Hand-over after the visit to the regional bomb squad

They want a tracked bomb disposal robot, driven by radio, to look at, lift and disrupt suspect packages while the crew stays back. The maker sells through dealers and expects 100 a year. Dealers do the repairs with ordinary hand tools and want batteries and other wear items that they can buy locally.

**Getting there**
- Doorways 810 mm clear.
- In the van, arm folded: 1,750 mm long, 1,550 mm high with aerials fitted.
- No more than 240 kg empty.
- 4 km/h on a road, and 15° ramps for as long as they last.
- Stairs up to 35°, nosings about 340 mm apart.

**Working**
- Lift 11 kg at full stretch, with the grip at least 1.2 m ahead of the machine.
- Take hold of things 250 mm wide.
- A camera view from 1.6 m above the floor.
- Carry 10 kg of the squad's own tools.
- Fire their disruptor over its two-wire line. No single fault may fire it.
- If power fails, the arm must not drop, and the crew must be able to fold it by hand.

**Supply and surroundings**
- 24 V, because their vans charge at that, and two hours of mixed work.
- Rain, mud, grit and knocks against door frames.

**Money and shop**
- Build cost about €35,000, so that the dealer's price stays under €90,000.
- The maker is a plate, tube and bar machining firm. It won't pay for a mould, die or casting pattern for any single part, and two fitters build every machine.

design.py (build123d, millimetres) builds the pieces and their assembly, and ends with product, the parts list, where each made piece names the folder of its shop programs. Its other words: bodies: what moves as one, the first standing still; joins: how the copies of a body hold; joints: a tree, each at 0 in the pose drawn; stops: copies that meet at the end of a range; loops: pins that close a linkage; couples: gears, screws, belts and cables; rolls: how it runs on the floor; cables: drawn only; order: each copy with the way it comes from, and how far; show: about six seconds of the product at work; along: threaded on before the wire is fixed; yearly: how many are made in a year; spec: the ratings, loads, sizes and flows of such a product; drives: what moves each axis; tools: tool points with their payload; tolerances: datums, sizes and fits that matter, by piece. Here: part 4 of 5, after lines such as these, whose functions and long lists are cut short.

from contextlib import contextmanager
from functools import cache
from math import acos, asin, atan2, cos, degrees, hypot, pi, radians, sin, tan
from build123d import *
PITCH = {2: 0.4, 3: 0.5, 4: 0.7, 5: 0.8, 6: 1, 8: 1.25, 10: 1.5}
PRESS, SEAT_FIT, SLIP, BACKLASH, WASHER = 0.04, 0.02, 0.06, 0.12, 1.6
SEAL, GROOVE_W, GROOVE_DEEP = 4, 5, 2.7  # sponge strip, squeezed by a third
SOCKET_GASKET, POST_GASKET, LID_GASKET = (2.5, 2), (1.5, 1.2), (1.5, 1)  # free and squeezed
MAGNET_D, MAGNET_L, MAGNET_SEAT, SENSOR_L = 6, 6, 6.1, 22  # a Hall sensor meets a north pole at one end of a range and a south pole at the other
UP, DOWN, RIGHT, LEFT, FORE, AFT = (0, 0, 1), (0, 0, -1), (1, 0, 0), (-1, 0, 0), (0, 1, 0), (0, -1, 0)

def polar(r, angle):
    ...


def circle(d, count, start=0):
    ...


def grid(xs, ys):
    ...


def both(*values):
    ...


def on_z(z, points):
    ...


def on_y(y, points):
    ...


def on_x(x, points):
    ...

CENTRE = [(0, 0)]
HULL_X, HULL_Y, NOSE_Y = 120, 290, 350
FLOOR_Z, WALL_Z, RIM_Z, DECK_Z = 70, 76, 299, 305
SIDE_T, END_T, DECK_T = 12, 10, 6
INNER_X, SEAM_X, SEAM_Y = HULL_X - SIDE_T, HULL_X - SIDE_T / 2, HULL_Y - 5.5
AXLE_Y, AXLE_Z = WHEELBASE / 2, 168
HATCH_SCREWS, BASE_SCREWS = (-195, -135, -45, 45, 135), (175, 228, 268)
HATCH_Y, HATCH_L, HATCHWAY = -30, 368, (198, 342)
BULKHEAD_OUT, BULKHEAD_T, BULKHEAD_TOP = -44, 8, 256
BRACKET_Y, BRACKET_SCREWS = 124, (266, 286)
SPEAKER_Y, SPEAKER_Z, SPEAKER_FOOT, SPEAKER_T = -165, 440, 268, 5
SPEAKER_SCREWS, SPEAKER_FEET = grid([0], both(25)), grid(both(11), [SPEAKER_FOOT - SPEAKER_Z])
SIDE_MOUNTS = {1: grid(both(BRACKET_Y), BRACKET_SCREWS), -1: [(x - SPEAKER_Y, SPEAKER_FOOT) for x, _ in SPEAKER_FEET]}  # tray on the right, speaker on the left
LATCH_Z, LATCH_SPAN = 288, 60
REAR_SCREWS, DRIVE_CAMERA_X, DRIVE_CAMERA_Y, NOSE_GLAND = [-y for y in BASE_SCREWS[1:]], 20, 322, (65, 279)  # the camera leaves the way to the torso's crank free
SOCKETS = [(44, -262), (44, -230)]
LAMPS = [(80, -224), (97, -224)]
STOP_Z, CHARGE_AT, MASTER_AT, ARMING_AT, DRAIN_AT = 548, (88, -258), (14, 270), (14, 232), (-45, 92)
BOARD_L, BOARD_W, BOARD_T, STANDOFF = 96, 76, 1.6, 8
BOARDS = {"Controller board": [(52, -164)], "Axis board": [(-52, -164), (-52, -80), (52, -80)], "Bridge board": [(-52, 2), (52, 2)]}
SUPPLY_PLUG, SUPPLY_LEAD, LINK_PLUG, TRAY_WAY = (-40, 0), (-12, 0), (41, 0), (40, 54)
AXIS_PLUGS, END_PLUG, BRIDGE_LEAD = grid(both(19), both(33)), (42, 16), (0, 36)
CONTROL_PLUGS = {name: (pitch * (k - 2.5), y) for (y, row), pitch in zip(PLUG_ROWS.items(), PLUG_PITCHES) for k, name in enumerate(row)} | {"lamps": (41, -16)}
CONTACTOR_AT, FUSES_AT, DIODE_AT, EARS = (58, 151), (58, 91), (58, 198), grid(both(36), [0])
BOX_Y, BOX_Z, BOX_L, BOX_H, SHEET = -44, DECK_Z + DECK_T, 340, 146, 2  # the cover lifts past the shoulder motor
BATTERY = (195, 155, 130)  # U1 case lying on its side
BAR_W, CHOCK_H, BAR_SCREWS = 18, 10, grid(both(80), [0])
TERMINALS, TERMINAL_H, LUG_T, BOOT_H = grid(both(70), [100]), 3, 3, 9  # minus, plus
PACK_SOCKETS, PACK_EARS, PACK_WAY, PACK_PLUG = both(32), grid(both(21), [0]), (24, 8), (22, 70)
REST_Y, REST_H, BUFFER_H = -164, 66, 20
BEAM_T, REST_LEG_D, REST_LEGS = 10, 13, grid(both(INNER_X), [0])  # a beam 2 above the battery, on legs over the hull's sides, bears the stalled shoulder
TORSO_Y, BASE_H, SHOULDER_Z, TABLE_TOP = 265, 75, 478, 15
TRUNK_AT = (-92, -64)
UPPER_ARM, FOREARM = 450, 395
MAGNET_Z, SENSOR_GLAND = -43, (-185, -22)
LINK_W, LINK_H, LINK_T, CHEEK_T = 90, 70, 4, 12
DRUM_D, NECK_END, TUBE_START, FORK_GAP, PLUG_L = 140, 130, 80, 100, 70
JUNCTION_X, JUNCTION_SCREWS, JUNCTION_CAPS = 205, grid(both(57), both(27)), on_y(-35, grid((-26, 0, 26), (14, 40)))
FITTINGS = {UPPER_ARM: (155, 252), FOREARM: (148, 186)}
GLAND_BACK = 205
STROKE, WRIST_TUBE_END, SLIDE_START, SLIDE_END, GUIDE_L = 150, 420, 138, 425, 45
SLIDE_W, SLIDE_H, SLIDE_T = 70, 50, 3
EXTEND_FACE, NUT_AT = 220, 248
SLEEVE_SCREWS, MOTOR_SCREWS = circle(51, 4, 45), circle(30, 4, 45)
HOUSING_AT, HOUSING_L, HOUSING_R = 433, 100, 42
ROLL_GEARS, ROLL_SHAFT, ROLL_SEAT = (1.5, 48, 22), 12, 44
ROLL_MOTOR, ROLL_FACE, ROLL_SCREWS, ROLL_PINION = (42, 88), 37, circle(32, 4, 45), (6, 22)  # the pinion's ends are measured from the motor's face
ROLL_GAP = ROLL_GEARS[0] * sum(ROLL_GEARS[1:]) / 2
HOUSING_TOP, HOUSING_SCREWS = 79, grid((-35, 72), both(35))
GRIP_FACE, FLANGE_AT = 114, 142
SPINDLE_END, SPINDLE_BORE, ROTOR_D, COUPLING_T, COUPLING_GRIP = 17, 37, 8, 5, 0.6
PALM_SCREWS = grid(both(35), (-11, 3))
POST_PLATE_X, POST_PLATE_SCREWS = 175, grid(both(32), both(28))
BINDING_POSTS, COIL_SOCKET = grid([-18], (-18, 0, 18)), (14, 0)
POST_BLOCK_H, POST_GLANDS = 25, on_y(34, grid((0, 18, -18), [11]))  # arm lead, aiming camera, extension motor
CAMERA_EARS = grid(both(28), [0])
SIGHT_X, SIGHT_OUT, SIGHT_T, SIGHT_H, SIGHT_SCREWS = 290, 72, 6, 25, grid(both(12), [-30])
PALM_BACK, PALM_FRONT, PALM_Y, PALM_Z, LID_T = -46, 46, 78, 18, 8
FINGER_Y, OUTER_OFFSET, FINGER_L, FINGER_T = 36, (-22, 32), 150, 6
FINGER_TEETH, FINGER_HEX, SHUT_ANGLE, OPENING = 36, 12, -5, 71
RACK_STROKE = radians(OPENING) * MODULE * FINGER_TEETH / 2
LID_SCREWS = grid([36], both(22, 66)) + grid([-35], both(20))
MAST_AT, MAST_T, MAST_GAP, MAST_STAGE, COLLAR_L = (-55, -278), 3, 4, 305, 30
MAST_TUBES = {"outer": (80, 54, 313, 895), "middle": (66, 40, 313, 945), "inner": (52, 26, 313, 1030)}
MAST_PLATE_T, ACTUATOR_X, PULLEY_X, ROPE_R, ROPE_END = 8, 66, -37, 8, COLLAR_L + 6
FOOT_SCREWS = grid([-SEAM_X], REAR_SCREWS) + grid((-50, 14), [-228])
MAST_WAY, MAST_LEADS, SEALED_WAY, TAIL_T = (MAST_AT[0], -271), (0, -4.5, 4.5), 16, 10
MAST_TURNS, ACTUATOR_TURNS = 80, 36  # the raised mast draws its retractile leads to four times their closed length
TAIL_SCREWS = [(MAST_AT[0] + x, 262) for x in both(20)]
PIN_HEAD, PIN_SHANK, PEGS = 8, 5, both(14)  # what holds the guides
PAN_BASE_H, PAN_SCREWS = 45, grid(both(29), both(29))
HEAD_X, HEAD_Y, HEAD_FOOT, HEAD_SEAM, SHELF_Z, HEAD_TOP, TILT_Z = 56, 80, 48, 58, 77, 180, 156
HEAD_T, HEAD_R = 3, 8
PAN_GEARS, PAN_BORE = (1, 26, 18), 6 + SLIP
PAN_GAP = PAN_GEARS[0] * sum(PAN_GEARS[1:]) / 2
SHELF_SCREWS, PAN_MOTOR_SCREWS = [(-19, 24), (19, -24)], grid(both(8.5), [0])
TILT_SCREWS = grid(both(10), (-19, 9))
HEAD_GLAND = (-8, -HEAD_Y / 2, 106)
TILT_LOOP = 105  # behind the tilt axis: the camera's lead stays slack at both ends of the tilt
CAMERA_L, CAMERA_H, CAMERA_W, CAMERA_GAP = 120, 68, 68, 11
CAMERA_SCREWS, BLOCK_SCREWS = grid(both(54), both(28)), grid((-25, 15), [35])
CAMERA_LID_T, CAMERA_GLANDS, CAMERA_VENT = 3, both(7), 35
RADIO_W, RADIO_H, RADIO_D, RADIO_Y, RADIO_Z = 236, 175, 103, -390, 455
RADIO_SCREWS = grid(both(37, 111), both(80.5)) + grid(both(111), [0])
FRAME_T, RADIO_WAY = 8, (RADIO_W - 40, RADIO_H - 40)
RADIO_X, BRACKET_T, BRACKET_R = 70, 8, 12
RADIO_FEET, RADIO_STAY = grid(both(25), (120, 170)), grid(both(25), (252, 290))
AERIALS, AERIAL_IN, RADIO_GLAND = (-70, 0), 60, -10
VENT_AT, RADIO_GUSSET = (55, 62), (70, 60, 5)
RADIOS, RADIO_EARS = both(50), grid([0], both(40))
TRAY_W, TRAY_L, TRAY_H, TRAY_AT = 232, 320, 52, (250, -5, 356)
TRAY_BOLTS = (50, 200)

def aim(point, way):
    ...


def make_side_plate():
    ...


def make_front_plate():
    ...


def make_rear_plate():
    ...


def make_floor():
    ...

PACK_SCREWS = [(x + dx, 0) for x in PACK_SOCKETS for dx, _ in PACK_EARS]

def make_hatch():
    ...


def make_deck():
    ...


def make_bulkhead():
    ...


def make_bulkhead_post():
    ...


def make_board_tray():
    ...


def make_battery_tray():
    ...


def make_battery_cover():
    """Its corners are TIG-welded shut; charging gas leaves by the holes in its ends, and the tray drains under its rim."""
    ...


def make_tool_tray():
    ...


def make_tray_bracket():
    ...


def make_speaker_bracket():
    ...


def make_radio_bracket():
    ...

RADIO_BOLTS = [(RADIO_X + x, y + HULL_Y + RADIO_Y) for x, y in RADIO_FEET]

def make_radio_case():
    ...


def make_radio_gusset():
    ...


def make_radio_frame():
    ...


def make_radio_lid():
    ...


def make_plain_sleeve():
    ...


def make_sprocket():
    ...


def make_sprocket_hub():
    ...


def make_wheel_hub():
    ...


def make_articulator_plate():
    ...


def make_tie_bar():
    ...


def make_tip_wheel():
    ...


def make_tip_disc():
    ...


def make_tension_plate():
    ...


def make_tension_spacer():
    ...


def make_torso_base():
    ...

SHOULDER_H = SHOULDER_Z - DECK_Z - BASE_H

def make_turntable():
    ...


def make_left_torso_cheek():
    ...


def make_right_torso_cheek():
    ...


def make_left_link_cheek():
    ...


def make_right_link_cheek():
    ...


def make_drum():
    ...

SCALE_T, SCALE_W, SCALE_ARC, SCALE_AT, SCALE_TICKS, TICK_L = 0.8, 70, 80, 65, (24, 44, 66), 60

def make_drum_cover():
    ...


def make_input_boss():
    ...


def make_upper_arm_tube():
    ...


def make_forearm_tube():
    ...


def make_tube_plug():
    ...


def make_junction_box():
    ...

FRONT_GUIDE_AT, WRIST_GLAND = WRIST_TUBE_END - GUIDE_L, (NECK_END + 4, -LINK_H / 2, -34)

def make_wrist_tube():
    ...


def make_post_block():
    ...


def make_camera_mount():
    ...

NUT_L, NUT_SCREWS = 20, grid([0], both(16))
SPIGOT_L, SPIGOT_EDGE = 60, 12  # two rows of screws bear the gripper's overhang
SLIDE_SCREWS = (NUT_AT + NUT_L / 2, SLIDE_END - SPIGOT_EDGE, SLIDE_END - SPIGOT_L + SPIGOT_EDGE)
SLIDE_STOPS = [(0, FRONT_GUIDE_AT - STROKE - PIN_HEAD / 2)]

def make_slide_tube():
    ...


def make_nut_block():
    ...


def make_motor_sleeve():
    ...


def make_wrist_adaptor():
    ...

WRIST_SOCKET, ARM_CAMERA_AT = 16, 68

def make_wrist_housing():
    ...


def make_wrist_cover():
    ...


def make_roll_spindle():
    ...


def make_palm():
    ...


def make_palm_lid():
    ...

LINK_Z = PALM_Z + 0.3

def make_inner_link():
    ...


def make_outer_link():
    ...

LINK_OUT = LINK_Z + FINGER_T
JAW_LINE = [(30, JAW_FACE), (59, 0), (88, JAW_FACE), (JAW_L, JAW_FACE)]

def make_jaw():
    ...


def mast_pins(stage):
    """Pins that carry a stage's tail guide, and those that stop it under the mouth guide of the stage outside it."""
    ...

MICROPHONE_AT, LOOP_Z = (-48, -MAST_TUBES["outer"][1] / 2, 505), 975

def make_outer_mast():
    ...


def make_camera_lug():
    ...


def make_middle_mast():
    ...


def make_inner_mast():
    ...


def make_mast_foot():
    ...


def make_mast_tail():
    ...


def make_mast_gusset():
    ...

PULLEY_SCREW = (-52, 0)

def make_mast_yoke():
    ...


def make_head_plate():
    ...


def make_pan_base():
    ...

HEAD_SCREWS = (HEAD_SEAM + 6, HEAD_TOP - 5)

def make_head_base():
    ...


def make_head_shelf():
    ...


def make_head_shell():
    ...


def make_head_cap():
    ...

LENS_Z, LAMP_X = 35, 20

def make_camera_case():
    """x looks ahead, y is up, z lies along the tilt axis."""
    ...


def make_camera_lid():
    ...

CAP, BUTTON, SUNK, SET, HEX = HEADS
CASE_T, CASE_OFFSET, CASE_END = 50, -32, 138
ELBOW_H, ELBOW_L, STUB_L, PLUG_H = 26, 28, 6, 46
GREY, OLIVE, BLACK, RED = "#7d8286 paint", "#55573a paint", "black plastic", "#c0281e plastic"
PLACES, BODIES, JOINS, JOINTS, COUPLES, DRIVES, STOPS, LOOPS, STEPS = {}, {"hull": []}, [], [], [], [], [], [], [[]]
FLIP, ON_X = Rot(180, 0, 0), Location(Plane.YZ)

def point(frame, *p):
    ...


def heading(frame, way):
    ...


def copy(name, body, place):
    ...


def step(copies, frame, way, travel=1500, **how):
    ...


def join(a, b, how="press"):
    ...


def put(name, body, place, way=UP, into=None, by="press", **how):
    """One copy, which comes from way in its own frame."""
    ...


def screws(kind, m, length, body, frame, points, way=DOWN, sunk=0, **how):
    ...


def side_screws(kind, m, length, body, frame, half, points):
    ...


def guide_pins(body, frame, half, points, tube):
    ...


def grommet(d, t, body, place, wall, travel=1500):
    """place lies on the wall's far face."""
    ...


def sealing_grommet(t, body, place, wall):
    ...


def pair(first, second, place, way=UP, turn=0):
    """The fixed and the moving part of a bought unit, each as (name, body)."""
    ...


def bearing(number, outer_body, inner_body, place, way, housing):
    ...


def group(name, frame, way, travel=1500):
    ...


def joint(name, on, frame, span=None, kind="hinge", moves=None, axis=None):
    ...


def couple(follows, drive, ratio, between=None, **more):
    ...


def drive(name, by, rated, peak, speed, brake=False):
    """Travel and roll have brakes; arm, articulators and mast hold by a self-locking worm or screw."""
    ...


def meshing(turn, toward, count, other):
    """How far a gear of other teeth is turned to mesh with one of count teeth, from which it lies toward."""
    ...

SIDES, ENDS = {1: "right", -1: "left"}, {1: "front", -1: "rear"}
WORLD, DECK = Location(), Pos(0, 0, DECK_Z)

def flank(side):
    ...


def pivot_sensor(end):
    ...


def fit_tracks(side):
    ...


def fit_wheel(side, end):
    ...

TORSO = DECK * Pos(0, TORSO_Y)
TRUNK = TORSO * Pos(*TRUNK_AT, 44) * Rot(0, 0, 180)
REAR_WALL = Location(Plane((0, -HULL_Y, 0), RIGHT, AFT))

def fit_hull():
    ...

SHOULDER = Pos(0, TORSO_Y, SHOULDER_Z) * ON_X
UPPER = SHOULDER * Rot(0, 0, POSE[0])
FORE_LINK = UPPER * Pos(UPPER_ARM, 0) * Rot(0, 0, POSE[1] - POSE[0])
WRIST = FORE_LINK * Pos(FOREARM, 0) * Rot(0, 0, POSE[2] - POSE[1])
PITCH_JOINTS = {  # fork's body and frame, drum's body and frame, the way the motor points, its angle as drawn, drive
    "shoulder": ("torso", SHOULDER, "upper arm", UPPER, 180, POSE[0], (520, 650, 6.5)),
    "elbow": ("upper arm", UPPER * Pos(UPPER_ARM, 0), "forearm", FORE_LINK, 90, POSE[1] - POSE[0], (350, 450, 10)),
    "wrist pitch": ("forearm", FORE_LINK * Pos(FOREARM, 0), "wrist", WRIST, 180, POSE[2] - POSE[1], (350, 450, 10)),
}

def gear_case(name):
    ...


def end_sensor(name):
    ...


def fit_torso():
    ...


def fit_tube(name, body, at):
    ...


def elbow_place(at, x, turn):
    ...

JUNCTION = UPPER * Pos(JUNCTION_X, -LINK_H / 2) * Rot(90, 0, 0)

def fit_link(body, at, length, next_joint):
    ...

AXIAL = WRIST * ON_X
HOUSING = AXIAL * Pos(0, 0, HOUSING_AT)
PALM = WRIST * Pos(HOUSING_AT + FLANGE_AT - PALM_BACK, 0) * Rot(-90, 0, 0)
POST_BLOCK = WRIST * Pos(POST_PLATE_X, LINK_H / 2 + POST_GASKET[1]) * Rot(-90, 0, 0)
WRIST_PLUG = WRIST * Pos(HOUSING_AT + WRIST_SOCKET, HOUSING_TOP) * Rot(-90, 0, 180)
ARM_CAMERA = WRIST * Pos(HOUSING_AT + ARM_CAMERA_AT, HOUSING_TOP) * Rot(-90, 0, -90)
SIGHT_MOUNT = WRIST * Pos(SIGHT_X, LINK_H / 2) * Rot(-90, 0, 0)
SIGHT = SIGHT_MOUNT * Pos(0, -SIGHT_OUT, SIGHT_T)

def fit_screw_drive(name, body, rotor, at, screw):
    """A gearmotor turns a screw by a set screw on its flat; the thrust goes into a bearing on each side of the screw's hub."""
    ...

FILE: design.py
def fit_gripper():
    put("Palm", "palm", PALM)
    put("Grip rack", "rack", PALM)
    roots = {s: PALM * Pos(0, s * FINGER_Y) * Rot(0, 0, s * SHUT_ANGLE) for s in (1, -1)}
    gears = {s: put("Finger gear", f"{SIDES[-s]} inner links", root) for s, root in roots.items()}
    put("Palm lid", "palm", PALM * Pos(0, 0, PALM_Z - LID_T))
    screws(SUNK, 4, 16, "palm", PALM, on_z(PALM_Z, LID_SCREWS))
    joint("gripper", "palm", PALM, (0, RACK_STROKE), "slide", "rack", heading(PALM, RIGHT))
    tips = []
    for s, root in roots.items():
        inner, outer, jaw = (f"{SIDES[-s]} {part}" for part in ("inner links", "outer links", "jaw"))
        back = PALM * Pos(OUTER_OFFSET[0], s * (FINGER_Y + OUTER_OFFSET[1])) * Rot(0, 0, s * SHUT_ANGLE)
        knuckle = root * Pos(FINGER_L, 0) * Rot(0, 0, -s * SHUT_ANGLE)
        links = {inner: [], outer: []}
        for face in (WORLD, FLIP):
            links[inner].append(put("Inner link", inner, root * face * Pos(0, 0, LINK_Z), into=gears[s]))
            put("Pivot cap", inner, root * face * Pos(0, 0, LINK_Z + FINGER_T))
            screws(SUNK, 4, 12, inner, root * face, on_z(LINK_Z + FINGER_T + 3.5, CENTRE))
            links[outer].append(put("Outer link", outer, back * face * Pos(0, 0, LINK_Z)))
        with group(jaw, knuckle, RIGHT):
            at = knuckle * (WORLD if s > 0 else FLIP)
            finger = put("Jaw", jaw, at)
            for a, b, share in zip(map(Vector, JAW_LINE), map(Vector, JAW_LINE[1:]), (0.47, 0.53, 0.6)):
                lining = put("Jaw pad", jaw, at * Location(Plane(a + (b - a) * share, b - a, (b - a).cross(Vector(UP)))), into=finger, by="glue", travel=5)
        tips.append(lining)
        for body, at in ((inner, knuckle), (outer, back), (outer, back * Pos(FINGER_L, 0))):
            pin = put("Link pin", body, at)
            for link, face in zip(links[body], (WORLD, FLIP)):
                join(pin, link)
                put("Knuckle washer" if body == inner else "Wide washer M5", body, at * face * Pos(0, 0, LINK_OUT))
                screws(HEX if body == inner else BUTTON, 5, 10, body, at * face, on_z(LINK_OUT + 1.2, CENTRE))
        joint(inner, "palm", root)
        joint(outer, "palm", back)
        joint(jaw, inner, knuckle)
        couple(inner, "gripper", s * OPENING / RACK_STROKE, [gears[s], "Grip rack-1"])
        LOOPS.append({"between": [jaw, outer], "at": point(back, FINGER_L, 0, 0), "axis": heading(PALM, UP)})
    STOPS.extend([{"joint": "gripper", "at": 0, "between": tips}, {"joint": "gripper", "at": RACK_STROKE, "between": ["Grip rack-1", "Palm-1"]}])


def fit_roll():
    joint("wrist roll", "slide", HOUSING, moves="palm")
    housing = put("Wrist housing", "slide", HOUSING)
    races = [bearing(6809, "slide", "palm", HOUSING * Pos(0, 0, z), way, housing) for z, way in ((32, DOWN), (HOUSING_L - 7, UP))]
    at, turn = HOUSING * Pos(ROLL_GAP, 0, ROLL_FACE) * FLIP, -meshing(0, 0, *ROLL_GEARS[1:])
    motor = pair(("Roll motor", "slide"), ("Roll output", "roll pinion"), at, DOWN, turn)
    screws(SUNK, 4, 12, "slide", at, on_z(ROLL_FACE - 32, ROLL_SCREWS))
    pinion = put("Roll pinion", "roll pinion", at * Rot(0, 0, turn), into=motor[1])
    put("Wide washer M4", "roll pinion", at * Pos(0, 0, ROLL_PINION[1]))
    screws(BUTTON, 4, 8, "roll pinion", at, on_z(ROLL_PINION[1] + 1, CENTRE))
    joint("roll pinion", "slide", at * FLIP)
    drive("wrist roll", motor, 22, 35, 50, True)
    put("Wrist cover", "slide", HOUSING * Pos(0, 0, HOUSING_L))
    screws(CAP, 5, 16, "slide", HOUSING, on_z(HOUSING_L + 6, HOUSING_SCREWS))
    with group("spindle and gripper", HOUSING, UP):
        spindle = put("Roll spindle", "palm", HOUSING)
        motor, screw = fit_screw_drive("Grip", "palm", "grip screw", HOUSING * Pos(0, 0, GRIP_FACE), "Grip screw")
        screws(SUNK, 3, 35, "palm", HOUSING, on_z(FLANGE_AT, MOTOR_SCREWS))
        with group("gripper", HOUSING, UP):
            fit_gripper()
        screws(HEX, 5, 16, "palm", PALM, on_x(PALM_BACK - 8, PALM_SCREWS), RIGHT)  # a spanner reaches them on the finished wrist
    for race in races:
        join(race, spindle)
    couple("grip screw", "gripper", -360 / PITCH[10], [screw, "Grip rack-1"])
    drive("gripper", motor, 2450, 3500, 6.5)
    gear = put("Roll gear", "palm", HOUSING * Pos(0, 0, SPINDLE_END), DOWN, spindle)
    couple("roll pinion", "wrist roll", -ROLL_GEARS[1] / ROLL_GEARS[2], [pinion, gear])
    with group("slip ring", HOUSING, DOWN):
        _, rotor = pair(("Slip ring", "slide"), ("Slip ring rotor", "palm"), HOUSING)
        disc = put("Coupling disc", "palm", HOUSING * Pos(0, 0, SPINDLE_END), into=rotor, by="glue")
    join(disc, spindle)
    put("Wrist adaptor", "slide", HOUSING, DOWN)
    screws(SET, 4, 8, "slide", HOUSING, [(-21.9 / 2 - 8, 0, -4)], RIGHT, sunk=25)
    screws(CAP, 5, 20, "slide", HOUSING, on_z(SLIDE_END - HOUSING_AT, HOUSING_SCREWS), UP)
    put("Connector", "slide", WRIST_PLUG)
    put("Box camera", "slide", ARM_CAMERA)
    screws(CAP, 4, 8, "slide", ARM_CAMERA, on_z(3, CAMERA_EARS))


def fit_wrist():
    at = AXIAL * Pos(0, 0, EXTEND_FACE)
    joint("extension", "wrist", at, (0, STROKE), "slide", "slide")
    with group("extension drive", at, UP, 300):
        tube = put("Motor sleeve", "wrist", at)
        put("Cable bush", "wrist", AXIAL * aim((0, -18.7, WRIST_GLAND[0]), AFT), into=tube)
        motor, screw = fit_screw_drive("Extension", "wrist", "lead screw", at, "Lead screw")
        screws(SUNK, 3, 30, "wrist", at, on_z(25, MOTOR_SCREWS))
    screws(SUNK, 3, 16, "wrist", AXIAL, on_z(SLIDE_START, SLEEVE_SCREWS))
    fit_tube("Wrist tube", "wrist", WRIST)
    put("Pose scale", "wrist", WRIST * Rot(0, 0, SCALE_AT), (*polar(1, SCALE_ARC / 2), 0), "Drum-3", "glue", travel=40)
    with group("slide", at, UP, 300):
        slide = put("Slide tube", "slide", AXIAL)
        with group("nut", at, DOWN):
            put("Nut block", "slide", AXIAL * Pos(0, 0, NUT_AT))
            nut = put("Lead nut", "slide", AXIAL * Pos(0, 0, NUT_AT))
            screws(CAP, 4, 16, "slide", AXIAL, on_z(NUT_AT + NUT_L + 5, NUT_SCREWS))
        side_screws(SUNK, 4, 12, "slide", AXIAL, SLIDE_W / 2, grid(both(14), SLIDE_SCREWS[:1]))
        with group("roll unit", at, UP, SPIGOT_L + 10):
            fit_roll()
        side_screws(SUNK, 4, 12, "slide", AXIAL, SLIDE_W / 2, grid(both(14), SLIDE_SCREWS[1:]))
        front = put("Front guide", "wrist", AXIAL * Pos(0, 0, FRONT_GUIDE_AT), DOWN)
        put("Rear guide", "slide", AXIAL * Pos(0, 0, SLIDE_START), DOWN)
        guide_pins("slide", AXIAL, SLIDE_W / 2, grid(PEGS, [SLIDE_START + GUIDE_L / 2]), slide)
        pins = guide_pins("slide", AXIAL, SLIDE_W / 2, SLIDE_STOPS, slide)
    side_screws(BUTTON, 4, 8, "wrist", AXIAL, LINK_W / 2, grid(PEGS, [FRONT_GUIDE_AT + GUIDE_L / 2]))
    STOPS.extend([{"joint": "extension", "at": 0, "between": [slide, tube]}, {"joint": "extension", "at": STROKE, "between": [pins[0], front]}])
    couple("lead screw", "extension", -180, [screw, nut], unit=True)
    drive("extension", motor, 1000, 1400, 19)
    put("Small gland", "wrist", WRIST * aim(WRIST_GLAND, AFT), travel=30)
    put("Post gasket", "wrist", POST_BLOCK * Pos(0, 0, -POST_GASKET[1]))
    with group("post block", POST_BLOCK, UP):
        put("Post block", "wrist", POST_BLOCK)
        for name, at in zip(("Gland", "Small gland", "Small gland"), POST_GLANDS):
            put(name, "wrist", POST_BLOCK * aim(at, FORE))
    screws(CAP, 4, 30, "wrist", POST_BLOCK, on_z(POST_BLOCK_H, POST_PLATE_SCREWS))
    for name, at in zip(("Red post", "Black post", "Red post"), BINDING_POSTS):
        put(name, "wrist", POST_BLOCK * Pos(*at, POST_BLOCK_H))
    put("Connector", "wrist", POST_BLOCK * Pos(*COIL_SOCKET, POST_BLOCK_H))
    with group("aiming camera", SIGHT, UP):
        put("Camera mount", "wrist", SIGHT_MOUNT)
        put("Aiming camera", "wrist", SIGHT)
    screws(CAP, 4, 10, "wrist", SIGHT_MOUNT, on_z(SIGHT_T, SIGHT_SCREWS))


MAST = Pos(*MAST_AT)
HEAD = MAST * Pos(0, 0, MAST_TUBES["inner"][3] + MAST_PLATE_T)
TILT = HEAD * Pos(HEAD_X / 2, 0, TILT_Z) * ON_X
CAMERA = TILT * Pos(0, 0, CAMERA_GAP)
HEAD_PLUG = HEAD * Location(Plane((0, -36, 16), LEFT, AFT))
MICROPHONE = MAST * Location(Plane(MICROPHONE_AT, RIGHT, AFT))
YOKE_Z = MAST_TUBES["middle"][3] - MAST_PLATE_T


def fit_stage(stage, body, outer, outer_body, tube):
    """The guides and stops of a stage that is being built."""
    half, foot = MAST_TUBES[stage][1] / 2, MAST * Pos(0, 0, MAST_TUBES[stage][2])
    tail, stop = mast_pins(stage)
    mouth = put(f"{outer.title()} mouth guide", outer_body, MAST * Pos(0, 0, MAST_TUBES[outer][3] - COLLAR_L), DOWN)
    pins = guide_pins(body, foot, half, stop, tube)
    put(f"{stage.title()} tail guide", body, foot, DOWN)
    guide_pins(body, foot, half, tail, tube)
    STOPS.extend([{"joint": body, "at": 0, "between": [tube, "Mast foot-1"]}, {"joint": body, "at": MAST_STAGE, "between": [pins[0], mouth]}])


def close_stage(stage, body):
    _, h, _, top = MAST_TUBES[stage]
    side_screws(BUTTON, 3, 6, body, MAST, h / 2, grid(PEGS, [top - COLLAR_L / 2]))


def fit_mast():
    foot = MAST * Pos(0, 0, DECK_Z + MAST_PLATE_T)
    joint("mast", "hull", foot, (0, MAST_STAGE), "slide")
    joint("mast top", "mast", foot, (0, MAST_STAGE), "slide")
    with group("mast", WORLD, AFT):
        plate = put("Mast foot", "hull", MAST * DECK)
        outer = put("Outer mast", "hull", foot, into=plate, by="weld")  # TIG fillets
        gusset = put("Mast gusset", "hull", foot * Pos(-34, MAST_TUBES["outer"][1] / 2) * ON_X, RIGHT, plate, "weld")
        join(gusset, outer, "weld")
        put("Mast tail", "hull", REAR_WALL, AFT, plate, "weld")
        put("Camera lug", "hull", MICROPHONE, LEFT, outer, "weld")
        with group("middle stage", WORLD, UP):
            middle = put("Middle mast", "mast", foot)
            put("Mast yoke", "mast", MAST * Pos(0, 0, YOKE_Z), into=middle, by="weld")
            fit_stage("middle", "mast", "outer", "hull", middle)
            put("Pulley block", "mast", MAST * Pos(*PULLEY_SCREW, YOKE_Z + MAST_PLATE_T))
            screws(CAP, 5, 10, "mast", MAST, [(*PULLEY_SCREW, YOKE_Z + MAST_PLATE_T + 3)])
            with group("inner stage", WORLD, UP):
                inner = put("Inner mast", "mast top", foot)
                put("Head plate", "mast top", HEAD * Pos(0, 0, -MAST_PLATE_T), into=inner, by="weld")
                sealing_grommet(MAST_T, "mast top", MAST * Location(Plane((0, MAST_T - MAST_TUBES["inner"][1] / 2, LOOP_Z), RIGHT, AFT)), inner)
                fit_stage("inner", "mast top", "middle", "mast", inner)
            close_stage("middle", "mast")
        close_stage("outer", "hull")
        top = MAST * Pos(ACTUATOR_X, 0, YOKE_Z)
        parts = [copy("Actuator rod", "hull", foot * Pos(ACTUATOR_X, 0)), copy("Actuator tube", "mast", top), copy("Actuator motor", "mast", top)]
        step(parts, WORLD, RIGHT)
        screws(BUTTON, 8, 20, "mast", top, on_z(MAST_PLATE_T, CENTRE))
        screws(SUNK, 8, 20, "hull", MAST * DECK, [(ACTUATOR_X, 0, 0)], UP)
    screws(CAP, 6, 30, "hull", DECK, on_z(MAST_PLATE_T, FOOT_SCREWS[:2]))
    screws(CAP, 6, 14, "hull", DECK, on_z(MAST_PLATE_T, FOOT_SCREWS[2:]), path=[[0, 0, 60], [400, 0, 0]])
    screws(CAP, 8, 20, "hull", REAR_WALL, on_z(TAIL_T, TAIL_SCREWS))
    put("Microphone", "hull", MICROPHONE)
    couple("mast top", "mast", 1, cable=True)  # the rope lifts it, and its own weight lowers it
    drive("mast", parts[:2], 500, 750, 15)


def fit_head():
    joint("pan", "mast top", HEAD, (-180, 180), moves="head")
    joint("tilt", "head", TILT, (-90, 90), moves="camera")
    with group("head", WORLD, UP):
        base = put("Pan base", "mast top", HEAD)
        put("Connector", "mast top", HEAD_PLUG)
        spindle = put("Pan spindle", "mast top", HEAD, into=base)
        with group("head base", WORLD, UP):
            housing = put("Head base", "head", HEAD)
            for z, way in ((HEAD_FOOT, DOWN), (61, UP)):
                join(bearing(6802, "head", "mast top", HEAD * Pos(0, 0, z), way, housing), spindle)
        gear = put("Pan gear", "mast top", HEAD * Pos(0, 0, 66), into=spindle)
        with group("pan drive", WORLD, UP):
            shelf = HEAD * Pos(0, 0, SHELF_Z)
            grommet(10, SHEET, "head", shelf, put("Head shelf", "head", shelf))
            for s, case, shaft, body in ((1, "Pan motor", "Pan output", "pan pinion"), (-1, "Pan pot", "Pan pot shaft", "pot pinion")):
                at, turn = HEAD * Pos(0, s * PAN_GAP, SHELF_Z + SHEET) * FLIP, -meshing(0, 90 * s, *PAN_GEARS[1:])
                parts = pair((case, "head"), (shaft, body), at, DOWN, turn)
                screws(CAP, 2, 6, "head", at, on_z(SHEET, PAN_MOTOR_SCREWS))
                pinion = put("Pan pinion", body, at * Pos(0, 0, 4.5) * Rot(0, 0, turn), into=parts[1], by="glue")  # on the flat, with retaining compound
                joint(body, "head", at * FLIP)
                couple(body, "pan", PAN_GEARS[1] / PAN_GEARS[2], [pinion, gear], planet=True)
        screws(CAP, 3, 8, "head", HEAD, on_z(SHELF_Z + SHEET, SHELF_SCREWS))
        with group("tilt drive", WORLD, UP):
            shell = put("Head shell", "head", HEAD)
            motor = [copy("Tilt motor", "head", TILT * Pos(0, 0, -3)), copy("Tilt output", "camera", TILT * Pos(0, 0, -3))]
            step(motor, WORLD, UP, path=[[-21, 0, 0], [0, 0, 120]])
            screws(BUTTON, 3, 10, "head", TILT, on_z(0, TILT_SCREWS))
            put("Tilt seal", "head", TILT * Pos(0, 0, -HEAD_T), into=shell)
        put("Small gland", "head", HEAD * aim(HEAD_GLAND, AFT))
        put("Head cap", "head", HEAD * Pos(0, 0, HEAD_TOP))
        for s in (-1, 1):
            screws(BUTTON, 3, 8, "head", HEAD, on_x(s * HEAD_X / 2, grid([0], HEAD_SCREWS)), (-s, 0, 0))
        with group("camera", CAMERA, UP):
            case = put("Camera case", "camera", CAMERA)
            put("Window", "camera", CAMERA * aim((CAMERA_L / 2 - 3, 0, LENS_Z), RIGHT), into=case, by="glue")
            for y in CAMERA_GLANDS:
                put("Small gland", "camera", CAMERA * aim((-CAMERA_L / 2, y, LENS_Z), LEFT))
            put("Vent", "camera", CAMERA * Location(Plane((CAMERA_VENT, -CAMERA_H / 2, LENS_Z), UP, AFT)), into=case, by="glue")
            put("Zoom camera", "camera", CAMERA)
            screws(BUTTON, 3, 10, "camera", CAMERA, on_y(-CAMERA_H / 2, BLOCK_SCREWS), FORE)
            put("Lamp", "camera", CAMERA * Pos(LAMP_X, CAMERA_H / 2, LENS_Z) * Rot(-90, 0, 0))
            put("Camera gasket", "camera", CAMERA * Pos(0, 0, CAMERA_W))
            put("Camera lid", "camera", CAMERA * Pos(0, 0, CAMERA_W + LID_GASKET[1]))
            screws(BUTTON, 3, 10, "camera", CAMERA, on_z(CAMERA_W + LID_GASKET[1] + CAMERA_LID_T, CAMERA_SCREWS))
        screws(SET, 4, 5, "camera", CAMERA, [(8, 0, -5)], LEFT)
    screws(CAP, 5, 20, "mast top", HEAD, on_z(-MAST_PLATE_T, PAN_SCREWS), UP)
    drive("pan", ["Pan motor-1", "Pan output-1"], 2.5, 4, 30)
    drive("tilt", motor, 2.2, 3.5, 30)


RADIO = Location(Plane((0, RADIO_Y, RADIO_Z + RADIO_H / 2), RIGHT, AFT))
SPEAKER = flank(-1) * Pos(-SPEAKER_Y, SPEAKER_Z)
BOX = Pos(0, BOX_Y, BOX_Z)
BATTERIES = [BOX * Pos(0, BAR_W / 2, SHEET), BOX * Pos(0, -BAR_W / 2, SHEET + BATTERY[2]) * FLIP]  # one's terminals lie high, the other's low


def fit_radio():
    put("Radio bracket", "hull", Pos(RADIO_X, -HULL_Y, RADIO_Z) * Rot(0, 0, -90), RIGHT)
    screws(CAP, 6, 16, "hull", REAR_WALL * Pos(RADIO_X, 0), on_z(BRACKET_T, RADIO_STAY))
    with group("radio box", RADIO, UP):
        case = put("Radio case", "hull", RADIO)
        put("Radio frame", "hull", RADIO * Pos(0, 0, RADIO_D), into=case, by="weld")  # TIG, with the corner seams
        put("Radio gusset", "hull", Pos(RADIO_X - RADIO_GUSSET[2] / 2, RADIO_Y, RADIO_Z) * ON_X, RIGHT, case, "weld")
        for x in RADIOS:
            put("Radio", "hull", RADIO * Pos(x, 0, SHEET))
            screws(BUTTON, 4, 10, "hull", RADIO * Pos(x, 0), on_z(0, RADIO_EARS), UP)
        for name, x, s in (("Long aerial", AERIALS[0], 1), ("Short aerial", AERIALS[1], 1), ("Gland", RADIO_GLAND, -1)):
            at = RADIO * aim((x, s * RADIO_H / 2, AERIAL_IN), (0, s, 0))
            put(name, "hull", at)
            put("Gland nut", "hull", at * Pos(0, 0, -SHEET - 4), DOWN, travel=20)
    screws(CAP, 6, 20, "hull", RADIO, on_y(-RADIO_H / 2 - BRACKET_T, RADIO_BOLTS), FORE)
    for bolt in on_y(SHEET - RADIO_H / 2, RADIO_BOLTS):
        put("Lock nut", "hull", RADIO * aim(bolt, FORE), path=[[0, 0, 21], [-10, 0, 0], [0, -200, 0]])
    lid = RADIO * Pos(0, 0, RADIO_D + FRAME_T)
    put("Radio seal", "hull", lid * Pos(0, 0, -GROOVE_DEEP), into="Radio frame-1", by="glue")
    put("Vent", "hull", lid * Pos(*VENT_AT, SHEET), into=put("Radio lid", "hull", lid), by="glue")
    screws(BUTTON, 3, 6, "hull", lid, on_z(SHEET, RADIO_SCREWS))


def fit_stores():
    with group("hatch", BOX, UP):
        hatch = put("Hatch", "hull", Pos(0, HATCH_Y, BOX_Z))
        put("Hatch seal", "hull", Pos(0, HATCH_Y, BOX_Z + GROOVE_DEEP - DECK_T - SEAL), DOWN, hatch, "glue")
    screws(CAP, 4, 20, "hull", WORLD, on_z(BOX_Z, grid(both(SEAM_X), HATCH_SCREWS)))
    put("Battery tray", "hull", BOX)
    for at in BAR_SCREWS:
        put("Battery chock", "hull", BOX * Pos(*at, SHEET), travel=40)
        put("Washer M6", "hull", BOX * Pos(*at, SHEET + CHOCK_H), travel=40)
    screws(CAP, 6, 20, "hull", BOX, on_z(SHEET + CHOCK_H + WASHER, BAR_SCREWS))
    for x in PACK_SOCKETS:
        put("Socket gasket", "hull", BOX * Pos(x, 0))
    sockets = [put("Battery socket", "hull", BOX * Pos(x, 0, SOCKET_GASKET[1])) for x in PACK_SOCKETS]
    screws(BUTTON, 4, 10, "hull", BOX, on_z(SOCKET_GASKET[1] + 3, PACK_SCREWS))
    for k, at in enumerate(BATTERIES[::-1]):  # fuse and lead go on at the bench, so no tool enters the slot
        with group(f"battery {k + 1}", WORLD, UP):
            put("Battery", "hull", at)
            for name, terminal in zip(("Terminal boot", "Fuse"), on_y(-TERMINAL_H, TERMINALS)):
                put(name, "hull", at * Location(Plane(terminal, DOWN, AFT)))
            screws(BUTTON, 6, 10, "hull", at, on_y(-TERMINAL_H - LUG_T, TERMINALS), FORE)
    for x, socket in zip(PACK_SOCKETS, sockets):
        put("Battery plug", "hull", BOX * Pos(x, 0, SOCKET_GASKET[1]), into=socket)  # a push fit on sprung contacts
    with group("battery cover", WORLD, UP):
        lid = BOX * Pos(0, 0, BOX_H) * Rot(0, 180, 0)
        cover = put("Battery cover", "hull", lid)
        rest = Pos(0, REST_Y, BOX_Z + BOX_H)
        put("Arm rest", "hull", rest)
        beam = rest * Pos(0, 0, -SHEET - BEAM_T)
        with group("rest frame", WORLD, DOWN):
            put("Rest beam", "hull", beam)
            for at in REST_LEGS:
                put("Rest leg", "hull", beam * Pos(*at), DOWN)
            screws(SUNK, 5, 20, "hull", beam, on_z(BEAM_T, REST_LEGS))
        screws(SUNK, 5, 25, "hull", beam, on_z(0, CENTRE), UP)
        put("Buffer", "hull", rest * Pos(0, 0, REST_H))
        for side in SIDES:
            put("Clinch nut", "hull", flank(side) * Pos(0, LATCH_Z + LATCH_SPAN, -SHEET) * FLIP, into=cover, travel=20)
            put("Battery pad", "hull", lid * Pos(side * 60, 35, SHEET), into=cover, by="glue")
    for side in SIDES:
        at = flank(side) * Pos(0, LATCH_Z)
        put("Latch", "hull", at, FORE)
        for y, length in ((0, 8), (LATCH_SPAN, 6)):
            screws(BUTTON, 4, length, "hull", at, [(0, y, 2)])

def fit_accessories():
    with group("speaker", SPEAKER, FORE):
        put("Speaker bracket", "hull", SPEAKER)
        put("Speaker", "hull", SPEAKER * Pos(0, 0, SPEAKER_T))
        put("Stop button", "hull", SPEAKER * Pos(0, STOP_Z - SPEAKER_Z, SPEAKER_T))
        screws(SUNK, 5, 12, "hull", SPEAKER, on_z(0, SPEAKER_SCREWS), UP)
    screws(SUNK, 5, 16, "hull", SPEAKER, on_z(SPEAKER_T, SPEAKER_FEET))
    for y in both(BRACKET_Y):
        put("Tray bracket", "hull", Pos(HULL_X, y, TRAY_AT[2]))
    screws(BUTTON, 5, 16, "hull", flank(1), on_z(BRACKET_T, SIDE_MOUNTS[1]))
    for side in SIDES:  # both side plates are drilled alike, and the spare holes are plugged
        screws(BUTTON, 5, 10, "hull", flank(side), on_z(0, SIDE_MOUNTS[-side]))


fit_hull()
fit_stores()
fit_accessories()
for side in SIDES:
    fit_tracks(side)
fit_torso()
put("Junction box", "upper arm", JUNCTION, FORE)
screws(CAP, 4, 20, "upper arm", JUNCTION, on_z(16, JUNCTION_SCREWS), sunk=40)
for port in JUNCTION_CAPS:
    put("Port cap", "upper arm", JUNCTION * aim(port, AFT))
fit_link("upper arm", UPPER, UPPER_ARM, "elbow")
fit_link("forearm", FORE_LINK, FOREARM, "wrist pitch")
fit_wrist()
fit_mast()
fit_head()
fit_radio()
WHEELS = [fit_wheel(side, end) for side in SIDES for end in ENDS]
put("Tool tray", "hull", Pos(*TRAY_AT))
screws(BUTTON, 5, 10, "hull", Pos(HULL_X, 0, TRAY_AT[2]), on_z(SHEET, grid(TRAY_BOLTS, both(BRACKET_Y))))

# ---------------------------------------------------------------- harness
CABLES, WIRE, HOSE = [], "black rubber", "#9a9da1 plastic"
BOARD_TOP, LOOM_Z = BULKHEAD_TOP + STANDOFF + BOARD_T, 290


def via(body, frame, *points):
    return [(body, Vector(point(frame, *p))) for p in points]


def rounded(corners, radius):
    """Points along straight runs, with each corner rounded."""
    ways = [(b[1] - a[1]).normalized() for a, b in zip(corners, corners[1:])]
    runs = [(b[1] - a[1]).length for a, b in zip(corners, corners[1:])]
    needs = [0] + [radius * tan(radians(a.get_angle(b)) / 2) for a, b in zip(ways, ways[1:])] + [0]
    fits = [min(1, 0.98 * run / max(a + b, 1)) for run, a, b in zip(runs, needs, needs[1:])]
    through = [(*corners[0], ways[0])]
    for k, (body, at) in enumerate(corners[1:-1]):
        back = needs[k + 1] * min(fits[k:k + 2])
        through += [(body, at - ways[k] * back, ways[k]), (body, at + ways[k + 1] * back, ways[k + 1])]
    through = through[:1] + [b for a, b in zip(through, through[1:]) if (b[1] - a[1]).length > 3 < (b[1] - corners[-1][1]).length] + [(*corners[-1], ways[-1])]
    return [[body, [round(v, 2) for v in at], [round(v, 3) for v in way]] for body, at, way in through]


def cable(d, corners, finish=WIRE, radius=0):
    CABLES.append({"d": d, "finish": finish, "through": rounded(corners, radius or 3.5 * d)})
    return CABLES[-1]["through"]


def coiled(d, first, last, r, turns):
    """A cable with a retractile coil between two runs."""
    (a, start), (b, end) = first[-1], last[0]
    frame, rise = Location(Plane(start, RIGHT, end - start)), ((end - start).length - 2 * r) / (4 * turns)
    loops = [[a if k < 2 * turns else b, point(frame, *polar(r, 90 * k), r + k * rise), heading(frame, (*polar(1, 90 * k + 90), 2 * rise / pi / r))] for k in range(4 * turns + 1)]
    cable(d, first).extend(loops + rounded(last, 3.5 * d))


def in_hull(d, *points, finish=WIRE):
    return cable(d, via("hull", WORLD, *points), finish)


def plug(board, at, z=LOOM_Z):
    """Out of a board's plug and up to the loom under the deck."""
    return [(board[0] + at[0], board[1] + at[1], h) for h in (BOARD_TOP, z)]


def outlet(body, fitting, lead):
    return via(body, fitting, (ELBOW_L - 1, 0, ELBOW_H), (ELBOW_L + lead, 0, ELBOW_H))


CONTROL, AXIS, BRIDGE = BOARDS["Controller board"][0], BOARDS["Axis board"], BOARDS["Bridge board"]


def control(name, z=LOOM_Z):
    return plug(CONTROL, CONTROL_PLUGS[name], z)


def wire_power():
    for at, x, top in zip(BATTERIES, PACK_SOCKETS, (116, 108)):
        for (terminal, _), colour in zip(TERMINALS, (WIRE, RED)):
            s = terminal / abs(terminal)
            start, lane = point(at, terminal - 11 * s, -TERMINAL_H - BOOT_H / 2, TERMINALS[0][1]), point(at, 0, -4.5, 0)[1]
            loop = [(6 * s, lane, start[2]), (6 * s, lane, BOX_Z + top)] if start[2] < BOX_Z + PACK_PLUG[1] else []
            in_hull(7, start, *loop, (x + 6 * s, lane, loop[1][2] if loop else start[2]), (x + 6 * s, BOX_Y, BOX_Z + SHEET + PACK_PLUG[1]), finish=colour)
    (left, right), fuses = PACK_SOCKETS, FUSES_AT[1] - 25
    in_hull(7, (left + 6, BOX_Y, DECK_Z), (left + 6, BOX_Y, 279), (right - 6, BOX_Y, 279), (right - 6, BOX_Y, DECK_Z))
    in_hull(7, (right + 6, BOX_Y, DECK_Z), (right + 6, BOX_Y, 280), (5, -22, 287), (6, CONTACTOR_AT[1], 276), (29, CONTACTOR_AT[1], 276), finish=RED)
    in_hull(7, (left - 6, BOX_Y, DECK_Z), (left - 6, BOX_Y, 280), (-4, -22, 287), (6, FUSES_AT[1], 268), (29, FUSES_AT[1], 268))
    for x in (40, 54):  # live and switched stud
        in_hull(7, (x, CONTACTOR_AT[1] - 24, 272), (x, FUSES_AT[1] + 25, 272), finish=RED)
        in_hull(7, (x, CONTACTOR_AT[1] + 24, 268), (x, DIODE_AT[1] - 10, 268), finish=RED)
    for k, (x, y) in enumerate([*BRIDGE, *AXIS]):  # the supply plugs lie flat on their boards
        in_hull(8 if k < 2 else 6.5, (x + SUPPLY_LEAD[0], y, BOARD_TOP + 4), (x + 22, y, BOARD_TOP + 14), (36 + 9 * k, 40, LOOM_Z - 4), (36 + 9 * k, fuses, 280))
    in_hull(4, *plug(CONTROL, SUPPLY_PLUG), (80, 36, LOOM_Z - 2), (80, fuses, 282))
    in_hull(4.2, (*CHARGE_AT, DECK_Z - STUB_L), (*CHARGE_AT, 280), (102, -200, 284), (102, FUSES_AT[1], 280), (87, FUSES_AT[1], 280))
    (lx, ly), (rx, ry), motor_top = *BRIDGE, AXLE_Z + 2
    in_hull(8, (lx, ly + BRIDGE_LEAD[1], BOARD_TOP + 4), (-59, 58, 272), (-59, 92, 272), (-59, 92, AXLE_Z + 48))
    in_hull(8, (rx, ry + BRIDGE_LEAD[1], BOARD_TOP + 4), (rx, 61, 276), (100, 61, 288), (100, -100, LOOM_Z), (22, -170, LOOM_Z), (22, -222, LOOM_Z), (22, -222, motor_top))
    in_hull(3, *control("brakes"), (30, -250, LOOM_Z), (30, -250, motor_top))
    in_hull(3, *control("brakes"), (14, 40, 294), (14, 250, 294), (-42, 250, 294), (-42, 250, 225), (-22, 250, 200), (-22, 250, motor_top))  # round the torso's crank


def wire_hull():
    for board in [*BRIDGE, *AXIS]:
        in_hull(3, *plug(CONTROL, LINK_PLUG, 285), *plug(board, LINK_PLUG, 285)[::-1])
    in_hull(3, *control("coil"), (100, 36, 294), (100, CONTACTOR_AT[1], 284), (87, CONTACTOR_AT[1], 284))
    in_hull(4.2, *plug(AXIS[0], AXIS_PLUGS[2]), (-31, -226, LOOM_Z), (-31, -226, AXLE_Z + 84))
    in_hull(4.2, *plug(AXIS[2], AXIS_PLUGS[3]), (*TRAY_WAY, LOOM_Z), (*TRAY_WAY, AXLE_Z + 84))
    in_hull(4, *plug(AXIS[2], AXIS_PLUGS[1]), (-26, 25, LOOM_Z), (-26, 54, 286))
    in_hull(4, *plug(AXIS[0], AXIS_PLUGS[3], 282), (*SOCKETS[1], 280), (*SOCKETS[1], DECK_Z - STUB_L))
    in_hull(5, *control("radio", 283), (*SOCKETS[0], 278), (*SOCKETS[0], DECK_Z - STUB_L))
    for name, (x, z) in (("key", MASTER_AT), ("arming key", ARMING_AT)):
        in_hull(3, *control(name), (x, -215, 284), (x, -245, z), (x, 24 - HULL_Y, z))
    for x, y in LAMPS:
        in_hull(2, *control("lamps"), (x, y + 20, 294), (x, y + 4, 294))
    in_hull(3, *control("drive camera"), (100, 40, 294), (100, 200, 294), *[(NOSE_GLAND[0], y, NOSE_GLAND[1]) for y in (255, DRIVE_CAMERA_Y)], (DRIVE_CAMERA_X + 22, DRIVE_CAMERA_Y, NOSE_GLAND[1]))
    for name, (dx, dy) in zip(("microphone", "speaker", "stop"), circle(7, 3)):
        in_hull(2.5, *control(name, 280), (SOCKETS[1][0] + dx, SOCKETS[1][1] + dy, 280), (SOCKETS[1][0] + dx, SOCKETS[1][1] + dy, DECK_Z - STUB_L))


def wire_arm():
    rise = via("hull", WORLD, *plug(AXIS[1], AXIS_PLUGS[0]), (20, 40, 293), (20, 190, 293), (14, 235, 262), (0, TORSO_Y, 262), (0, TORSO_Y, DECK_Z + 15))
    cable(6, rise + via("torso", TORSO * Pos(0, 0, BASE_H), (0, 0, 24), (0, -92, 24), (88, -92, 24), (88, -92, SHOULDER_H - CASE_OFFSET - 25)), radius=18)  # it crosses the torso's axis only, and twists there
    starts = [plug(AXIS[1], at) for at in AXIS_PLUGS[1:]] + [plug(AXIS[2], at) for at in AXIS_PLUGS[::2]] + [control("arm"), control("tools")]
    for d, start, (dx, dy) in zip((4.2, 3.4, 3.4, 4.2, 3.4, 3.4, 3), starts, [p for turn in (0, 60, 120) for p in circle(7.6, 2, turn)] + CENTRE):
        x, y = TRUNK_AT[0] + dx, TORSO_Y + TRUNK_AT[1] + dy
        in_hull(d, *start, (x, 20, LOOM_Z - dy), (x, y, 276 - dy), (x, y, TRUNK.position.Z + ELBOW_H + dx), point(TRUNK, ELBOW_L, -dy, ELBOW_H + dx))
    upper, fore = ([elbow_place(at, x, turn) for x, turn in zip(FITTINGS[length], (180, 0))] for at, length in ((UPPER, UPPER_ARM), (FORE_LINK, FOREARM)))
    cable(14, outlet("hull", TRUNK, 55) + via("torso", SHOULDER, (50, -70, -175), (80, -15, -85)) + outlet("upper arm", upper[0], 70)[::-1], HOSE, 60)
    cable(14, outlet("upper arm", upper[1], 40) + via("upper arm", UPPER, (UPPER_ARM - 10, 45, -95)) + via("forearm", FORE_LINK, (0, 50, -95)) + outlet("forearm", fore[0], 30)[::-1], HOSE, 55)
    (_, _, level), (sight, _, _), (motor, _, _) = POST_GLANDS
    splice = (0, 10, level)
    cable(9, outlet("forearm", fore[1], 40) + via("forearm", FORE_LINK, (FOREARM - 10, 50, -95)) + via("wrist", POST_BLOCK, (0, 115, level), splice), WIRE, 50)
    for body, at, length, name in (("upper arm", UPPER, UPPER_ARM, "elbow"), ("forearm", FORE_LINK, FOREARM, "wrist pitch")):
        (a, b), c = FITTINGS[length], length - GLAND_BACK
        cable(6, via(body, at, (a, 0, -50), (a, 0, -10), (b, 0, -10), (b, 0, -50)))
        cable(5, via(body, at, (a, 3, -50), (a, 3, -12), (c, 0, 12), (c, 0, 100)) + via(body, gear_case(name), (CASE_END + 35, CASE_OFFSET, 50), (CASE_END, CASE_OFFSET, 40)))
    for x, y in BINDING_POSTS:
        cable(1.5, via("wrist", POST_BLOCK, splice, (x + 2, y, POST_BLOCK_H - 7)))
    cable(3, via("wrist", POST_BLOCK, splice, (*COIL_SOCKET, 6), (*COIL_SOCKET, POST_BLOCK_H - STUB_L)))
    cable(3, via("wrist", POST_BLOCK, splice, (sight, 10, level), (sight, 60, level), (55, 60, 6), (55, -SIGHT_OUT, SIGHT_T + SIGHT_H)) + via("wrist", SIGHT, (-35, 0, SIGHT_H)))
    cable(3, via("wrist", POST_BLOCK, splice, (motor, 10, level), (motor, 60, level)) + via("wrist", WRIST, (150, -62, -58), (NECK_END + 4, -62, -34), (NECK_END + 4, -22, -34), (NECK_END + 4, 0, -39), (NECK_END + 4, 0, -4), (EXTEND_FACE - 80, 0, 4)))
    start, end = (outlet(body, at, 12) for body, at in (("wrist", POST_BLOCK * Pos(*COIL_SOCKET, POST_BLOCK_H)), ("slide", WRIST_PLUG)))
    coiled(5, start, end[::-1], 15, 12)
    cable(2.5, via("slide", HOUSING, (HOUSING_TOP - STUB_L, 0, WRIST_SOCKET - 5), (62, 0, 8), (11, 0, 8)))
    cable(3, outlet("slide", WRIST_PLUG, 14) + via("slide", HOUSING, (93, 52, -24), (ROLL_GAP, 52, 117), (ROLL_GAP, ROLL_MOTOR[0] / 2, 117)))
    cable(3, via("slide", WRIST_PLUG, (-11.5, 0, 20)) + via("slide", ARM_CAMERA, (0, -26, 20)))
    cable(2.5, via("palm", HOUSING, (0, 0, SPINDLE_END + COUPLING_T), (0, 0, GRIP_FACE - 80)))


def wire_end_sensors():
    def tail(body, sensor):
        return via(body, sensor, (0, 0, SENSOR_L), (0, 0, SENSOR_L + 10))
    for end, board in ((-1, AXIS[0]), (1, AXIS[2])):
        x, _, z = point(pivot_sensor(end), 0, 0, SENSOR_L + 10)
        cable(2.5, tail("hull", pivot_sensor(end)) + via("hull", WORLD, (x, end * 276, z), (end * 72, end * 276, 240), (end * 92, end * 276, 296), *plug(board, END_PLUG, 296)[::-1]))
    cable(2.5, tail("torso", end_sensor("shoulder")) + via("torso", TORSO * Pos(0, 0, BASE_H), (-78, -86, 36), (-4, -86, 24), (-4, -66, 24)))  # it joins the shoulder motor's lead
    in_hull(2.5, *plug(AXIS[1], END_PLUG), (17, 40, 293), (17, 70, 293))
    for name, board, length in (("elbow", AXIS[1], UPPER_ARM), ("wrist pitch", AXIS[2], FOREARM)):  # these two join the arm's signal lead
        body, fork = PITCH_JOINTS[name][:2]
        cable(2.5, tail(body, end_sensor(name)) + via(body, fork, (-FORK_GAP, SENSOR_GLAND[1], -74), (*SENSOR_GLAND, -72), (*SENSOR_GLAND, -20), *[(FITTINGS[length][1] - length, -3, z) for z in (-25, -50)]))
        in_hull(2.5, *plug(board, END_PLUG), control("arm")[1])


def wire_mast():
    (mx, my), (sx, sy), mouth = MAST_AT, SOCKETS[1], DECK_Z + PLUG_H
    cable(8, via("hull", WORLD, (*SOCKETS[0], mouth), (*SOCKETS[0], 410), (RADIO_GLAND, -334, 410)) + via("hull", RADIO, (RADIO_GLAND, -RADIO_H / 2 - 60, AERIAL_IN), (RADIO_GLAND, -40, AERIAL_IN), (RADIOS[0], -20, 60), (RADIOS[0], -10, 34)))
    cable(4, via("hull", RADIO, (RADIOS[0] + 45, 0, 18), (RADIOS[1] - 45, 0, 18)))
    for radio, aerial in zip(RADIOS, AERIALS):
        cable(3, via("hull", RADIO, (radio, 25, 34), (radio, 25, AERIAL_IN), (aerial, 55, AERIAL_IN), (aerial, RADIO_H / 2 - 10, AERIAL_IN)))
    coiled(4, via("hull", WORLD, (sx, sy, mouth), (sx, sy, 470), (sx, my, 500), (sx, my, 530)), via("mast", MAST, (sx - mx, 0, 810), (sx - mx, 0, 830), (ACTUATOR_X, -70, 855), (ACTUATOR_X, -70, YOKE_Z - 53)), 8, ACTUATOR_TURNS)
    cable(3, via("hull", WORLD, (sx - 3, sy, mouth), (sx - 3, sy, 420)) + via("hull", MICROPHONE, (0, -45, -65), (0, -45, 20), (0, -19, 20)))
    in_hull(3, (sx + 3, sy, mouth), (sx + 3, sy, 410), (-90, -222, SPEAKER_Z), (-HULL_X - SPEAKER_T, -222, SPEAKER_Z))
    in_hull(3, (sx, sy + 3, mouth), (sx, sy + 3, 400), (-135, -226, 480), (-135, -226, STOP_Z), (-135, SPEAKER_Y - 18, STOP_Z))
    for start, dx, x in zip([plug(AXIS[0], AXIS_PLUGS[0], 282), plug(AXIS[0], AXIS_PLUGS[1], 282), control("head", 282)], MAST_LEADS, (0, -15, 15)):
        rise = via("hull", WORLD, *start, (mx + dx, MAST_WAY[1], 280), (mx + dx, MAST_WAY[1], 312), (mx + x, my, 345), (mx + x, my, 360))
        loop = via("mast top", MAST, (x, 0, 905), (x, 0, 915), (dx, 4, 950), (dx, 4, LOOP_Z), (dx, -60 - dx, LOOP_Z), (dx - 70, -62 - dx, LOOP_Z - 10))
        coiled(3.5, rise, loop + outlet("mast top", HEAD_PLUG * Pos(0, 0, dx), 45)[::-1], 5.5, MAST_TURNS)
    sheave, rope_z, wall = YOKE_Z + MAST_PLATE_T + 15, MAST_TUBES["inner"][2] + ROPE_END, -MAST_TUBES["inner"][0] / 2
    over = via("mast", MAST, *[(PULLEY_X + s * ROPE_R, 0, sheave + ROPE_R) for s in (-1, 1)])
    cable(1.5, via("hull", MAST, (PULLEY_X - ROPE_R, 0, DECK_Z + 2)) + over + via("mast top", MAST, (PULLEY_X + ROPE_R, 0, rope_z), (wall + 2, 0, rope_z)), "steel", ROPE_R)
    ends = [[(0, 11, 96)], [(0, -11, 94)], [(4, 0, TILT_Z - 64)], [(HEAD_GLAND[0], y, HEAD_GLAND[2]) for y in (0, -TILT_LOOP)]]
    for (dx, dy), end in zip(((0, 1.6), (0, -1.6), (1.6, 0), (-1.6, 0)), ends):
        path = via("mast top", HEAD, (dx, STUB_L - 36, 16), (dx, dy, 16)) + via("head", HEAD, (dx, dy, 84), *end)
        cable(2.2, path + via("camera", CAMERA, (-TILT_LOOP, -45, LENS_Z), (-TILT_LOOP, CAMERA_GLANDS[0], LENS_Z), (-38, CAMERA_GLANDS[0], LENS_Z)) * (len(end) > 1))
    cable(2.2, via("camera", CAMERA, (-38, CAMERA_GLANDS[1], LENS_Z), (-88, CAMERA_GLANDS[1], LENS_Z), (-88, CAMERA_H / 2 + 27, LENS_Z), (LAMP_X - 18, CAMERA_H / 2 + 27, LENS_Z)), radius=14)


wire_power()
wire_hull()
wire_arm()
wire_end_sensors()
wire_mast()


def copies(name, piece):
    return [place * piece for place in PLACES[name]]


if __name__ == "__main__":
    assembly = Compound(children=[
        *copies("Side plate", make_side_plate()),  # Side plate
        *copies("Front plate", make_front_plate()),  # Front plate
        *copies("Rear plate", make_rear_plate()),  # Rear plate
        *copies("Floor", make_floor()),  # Floor
        *copies("Deck", make_deck()),  # Deck
        *copies("Hatch", make_hatch()),  # Hatch
        *copies("Bulkhead", make_bulkhead()),  # Bulkhead
        *copies("Bulkhead post", make_bulkhead_post()),  # Bulkhead post
        *copies("Sprocket hub", make_sprocket_hub()),  # Sprocket hub
        *copies("Wheel hub", make_wheel_hub()),  # Wheel hub
        *copies("Tie bar", make_tie_bar()),  # Tie bar
        *copies("Torso base", make_torso_base()),  # Torso base
        *copies("Turntable", make_turntable()),  # Turntable
        *copies("Left torso cheek", make_left_torso_cheek()),  # Left torso cheek
        *copies("Right torso cheek", make_right_torso_cheek()),  # Right torso cheek
        *copies("Left link cheek", make_left_link_cheek()),  # Left link cheek
        *copies("Right link cheek", make_right_link_cheek()),  # Right link cheek
        *copies("Drum", make_drum()),  # Drum
        *copies("Drum cover", make_drum_cover()),  # Drum cover
        *copies("Input boss", make_input_boss()),  # Input boss
        *copies("Tube plug", make_tube_plug()),  # Tube plug
        *copies("Junction box", make_junction_box()),  # Junction box
        *copies("Post block", make_post_block()),  # Post block
        *copies("Nut block", make_nut_block()),  # Nut block
        *copies("Motor sleeve", make_motor_sleeve()),  # Motor sleeve
        *copies("Wrist adaptor", make_wrist_adaptor()),  # Wrist adaptor
        *copies("Wrist housing", make_wrist_housing()),  # Wrist housing
        *copies("Wrist cover", make_wrist_cover()),  # Wrist cover
        *copies("Roll spindle", make_roll_spindle()),  # Roll spindle
        *copies("Palm", make_palm()),  # Palm
        *copies("Palm lid", make_palm_lid()),  # Palm lid
        *copies("Inner link", make_inner_link()),  # Inner link
        *copies("Outer link", make_outer_link()),  # Outer link
        *copies("Jaw", make_jaw()),  # Jaw
        *copies("Mast foot", make_mast_foot()),  # Mast foot
        *copies("Mast gusset", make_mast_gusset()),  # Mast gusset
        *copies("Mast yoke", make_mast_yoke()),  # Mast yoke
        *copies("Head plate", make_head_plate()),  # Head plate
        *copies("Pan base", make_pan_base()),  # Pan base
        *copies("Head base", make_head_base()),  # Head base
        *copies("Head cap", make_head_cap()),  # Head cap
        *copies("Camera case", make_camera_case()),  # Camera case
        *copies("Mast tail", make_mast_tail()),  # Mast tail
        *copies("Camera lug", make_camera_lug()),  # Camera lug
        *copies("Camera mount", make_camera_mount()),  # Camera mount
        *copies("Tension plate", make_tension_plate()),  # Tension plate
        *copies("Tension spacer", make_tension_spacer()),  # Tension spacer
        *copies("Speaker bracket", make_speaker_bracket()),  # Speaker bracket
        *copies("Articulator plate", make_articulator_plate()),  # Articulator plate
        *copies("Sprocket", make_sprocket()),  # Sprocket
        *copies("Tip wheel", make_tip_wheel()),  # Tip wheel
        *copies("Tip disc", make_tip_disc()),  # Tip disc
        *copies("Radio frame", make_radio_frame()),  # Radio frame
        *copies("Board tray", make_board_tray()),  # Board tray
        *copies("Battery tray", make_battery_tray()),  # Battery tray
        *copies("Battery cover", make_battery_cover()),  # Battery cover
        *copies("Head shelf", make_head_shelf()),  # Head shelf
        *copies("Camera lid", make_camera_lid()),  # Camera lid
        *copies("Tray bracket", make_tray_bracket()),  # Tray bracket
        *copies("Radio case", make_radio_case()),  # Radio case
        *copies("Radio lid", make_radio_lid()),  # Radio lid
        *copies("Radio bracket", make_radio_bracket()),  # Radio bracket
        *copies("Radio gusset", make_radio_gusset()),  # Radio gusset
        *copies("Tool tray", make_tool_tray()),  # Tool tray
        *copies("Upper arm tube", make_upper_arm_tube()),  # Upper arm tube
        *copies("Forearm tube", make_forearm_tube()),  # Forearm tube
        *copies("Wrist tube", make_wrist_tube()),  # Wrist tube
        *copies("Slide tube", make_slide_tube()),  # Slide tube
        *copies("Outer mast", make_outer_mast()),  # Outer mast
        *copies("Middle mast", make_middle_mast()),  # Middle mast
        *copies("Inner mast", make_inner_mast()),  # Inner mast
        *copies("Head shell", make_head_shell()),  # Head shell
        *copies("Plain sleeve", make_plain_sleeve()),  # Plain sleeve
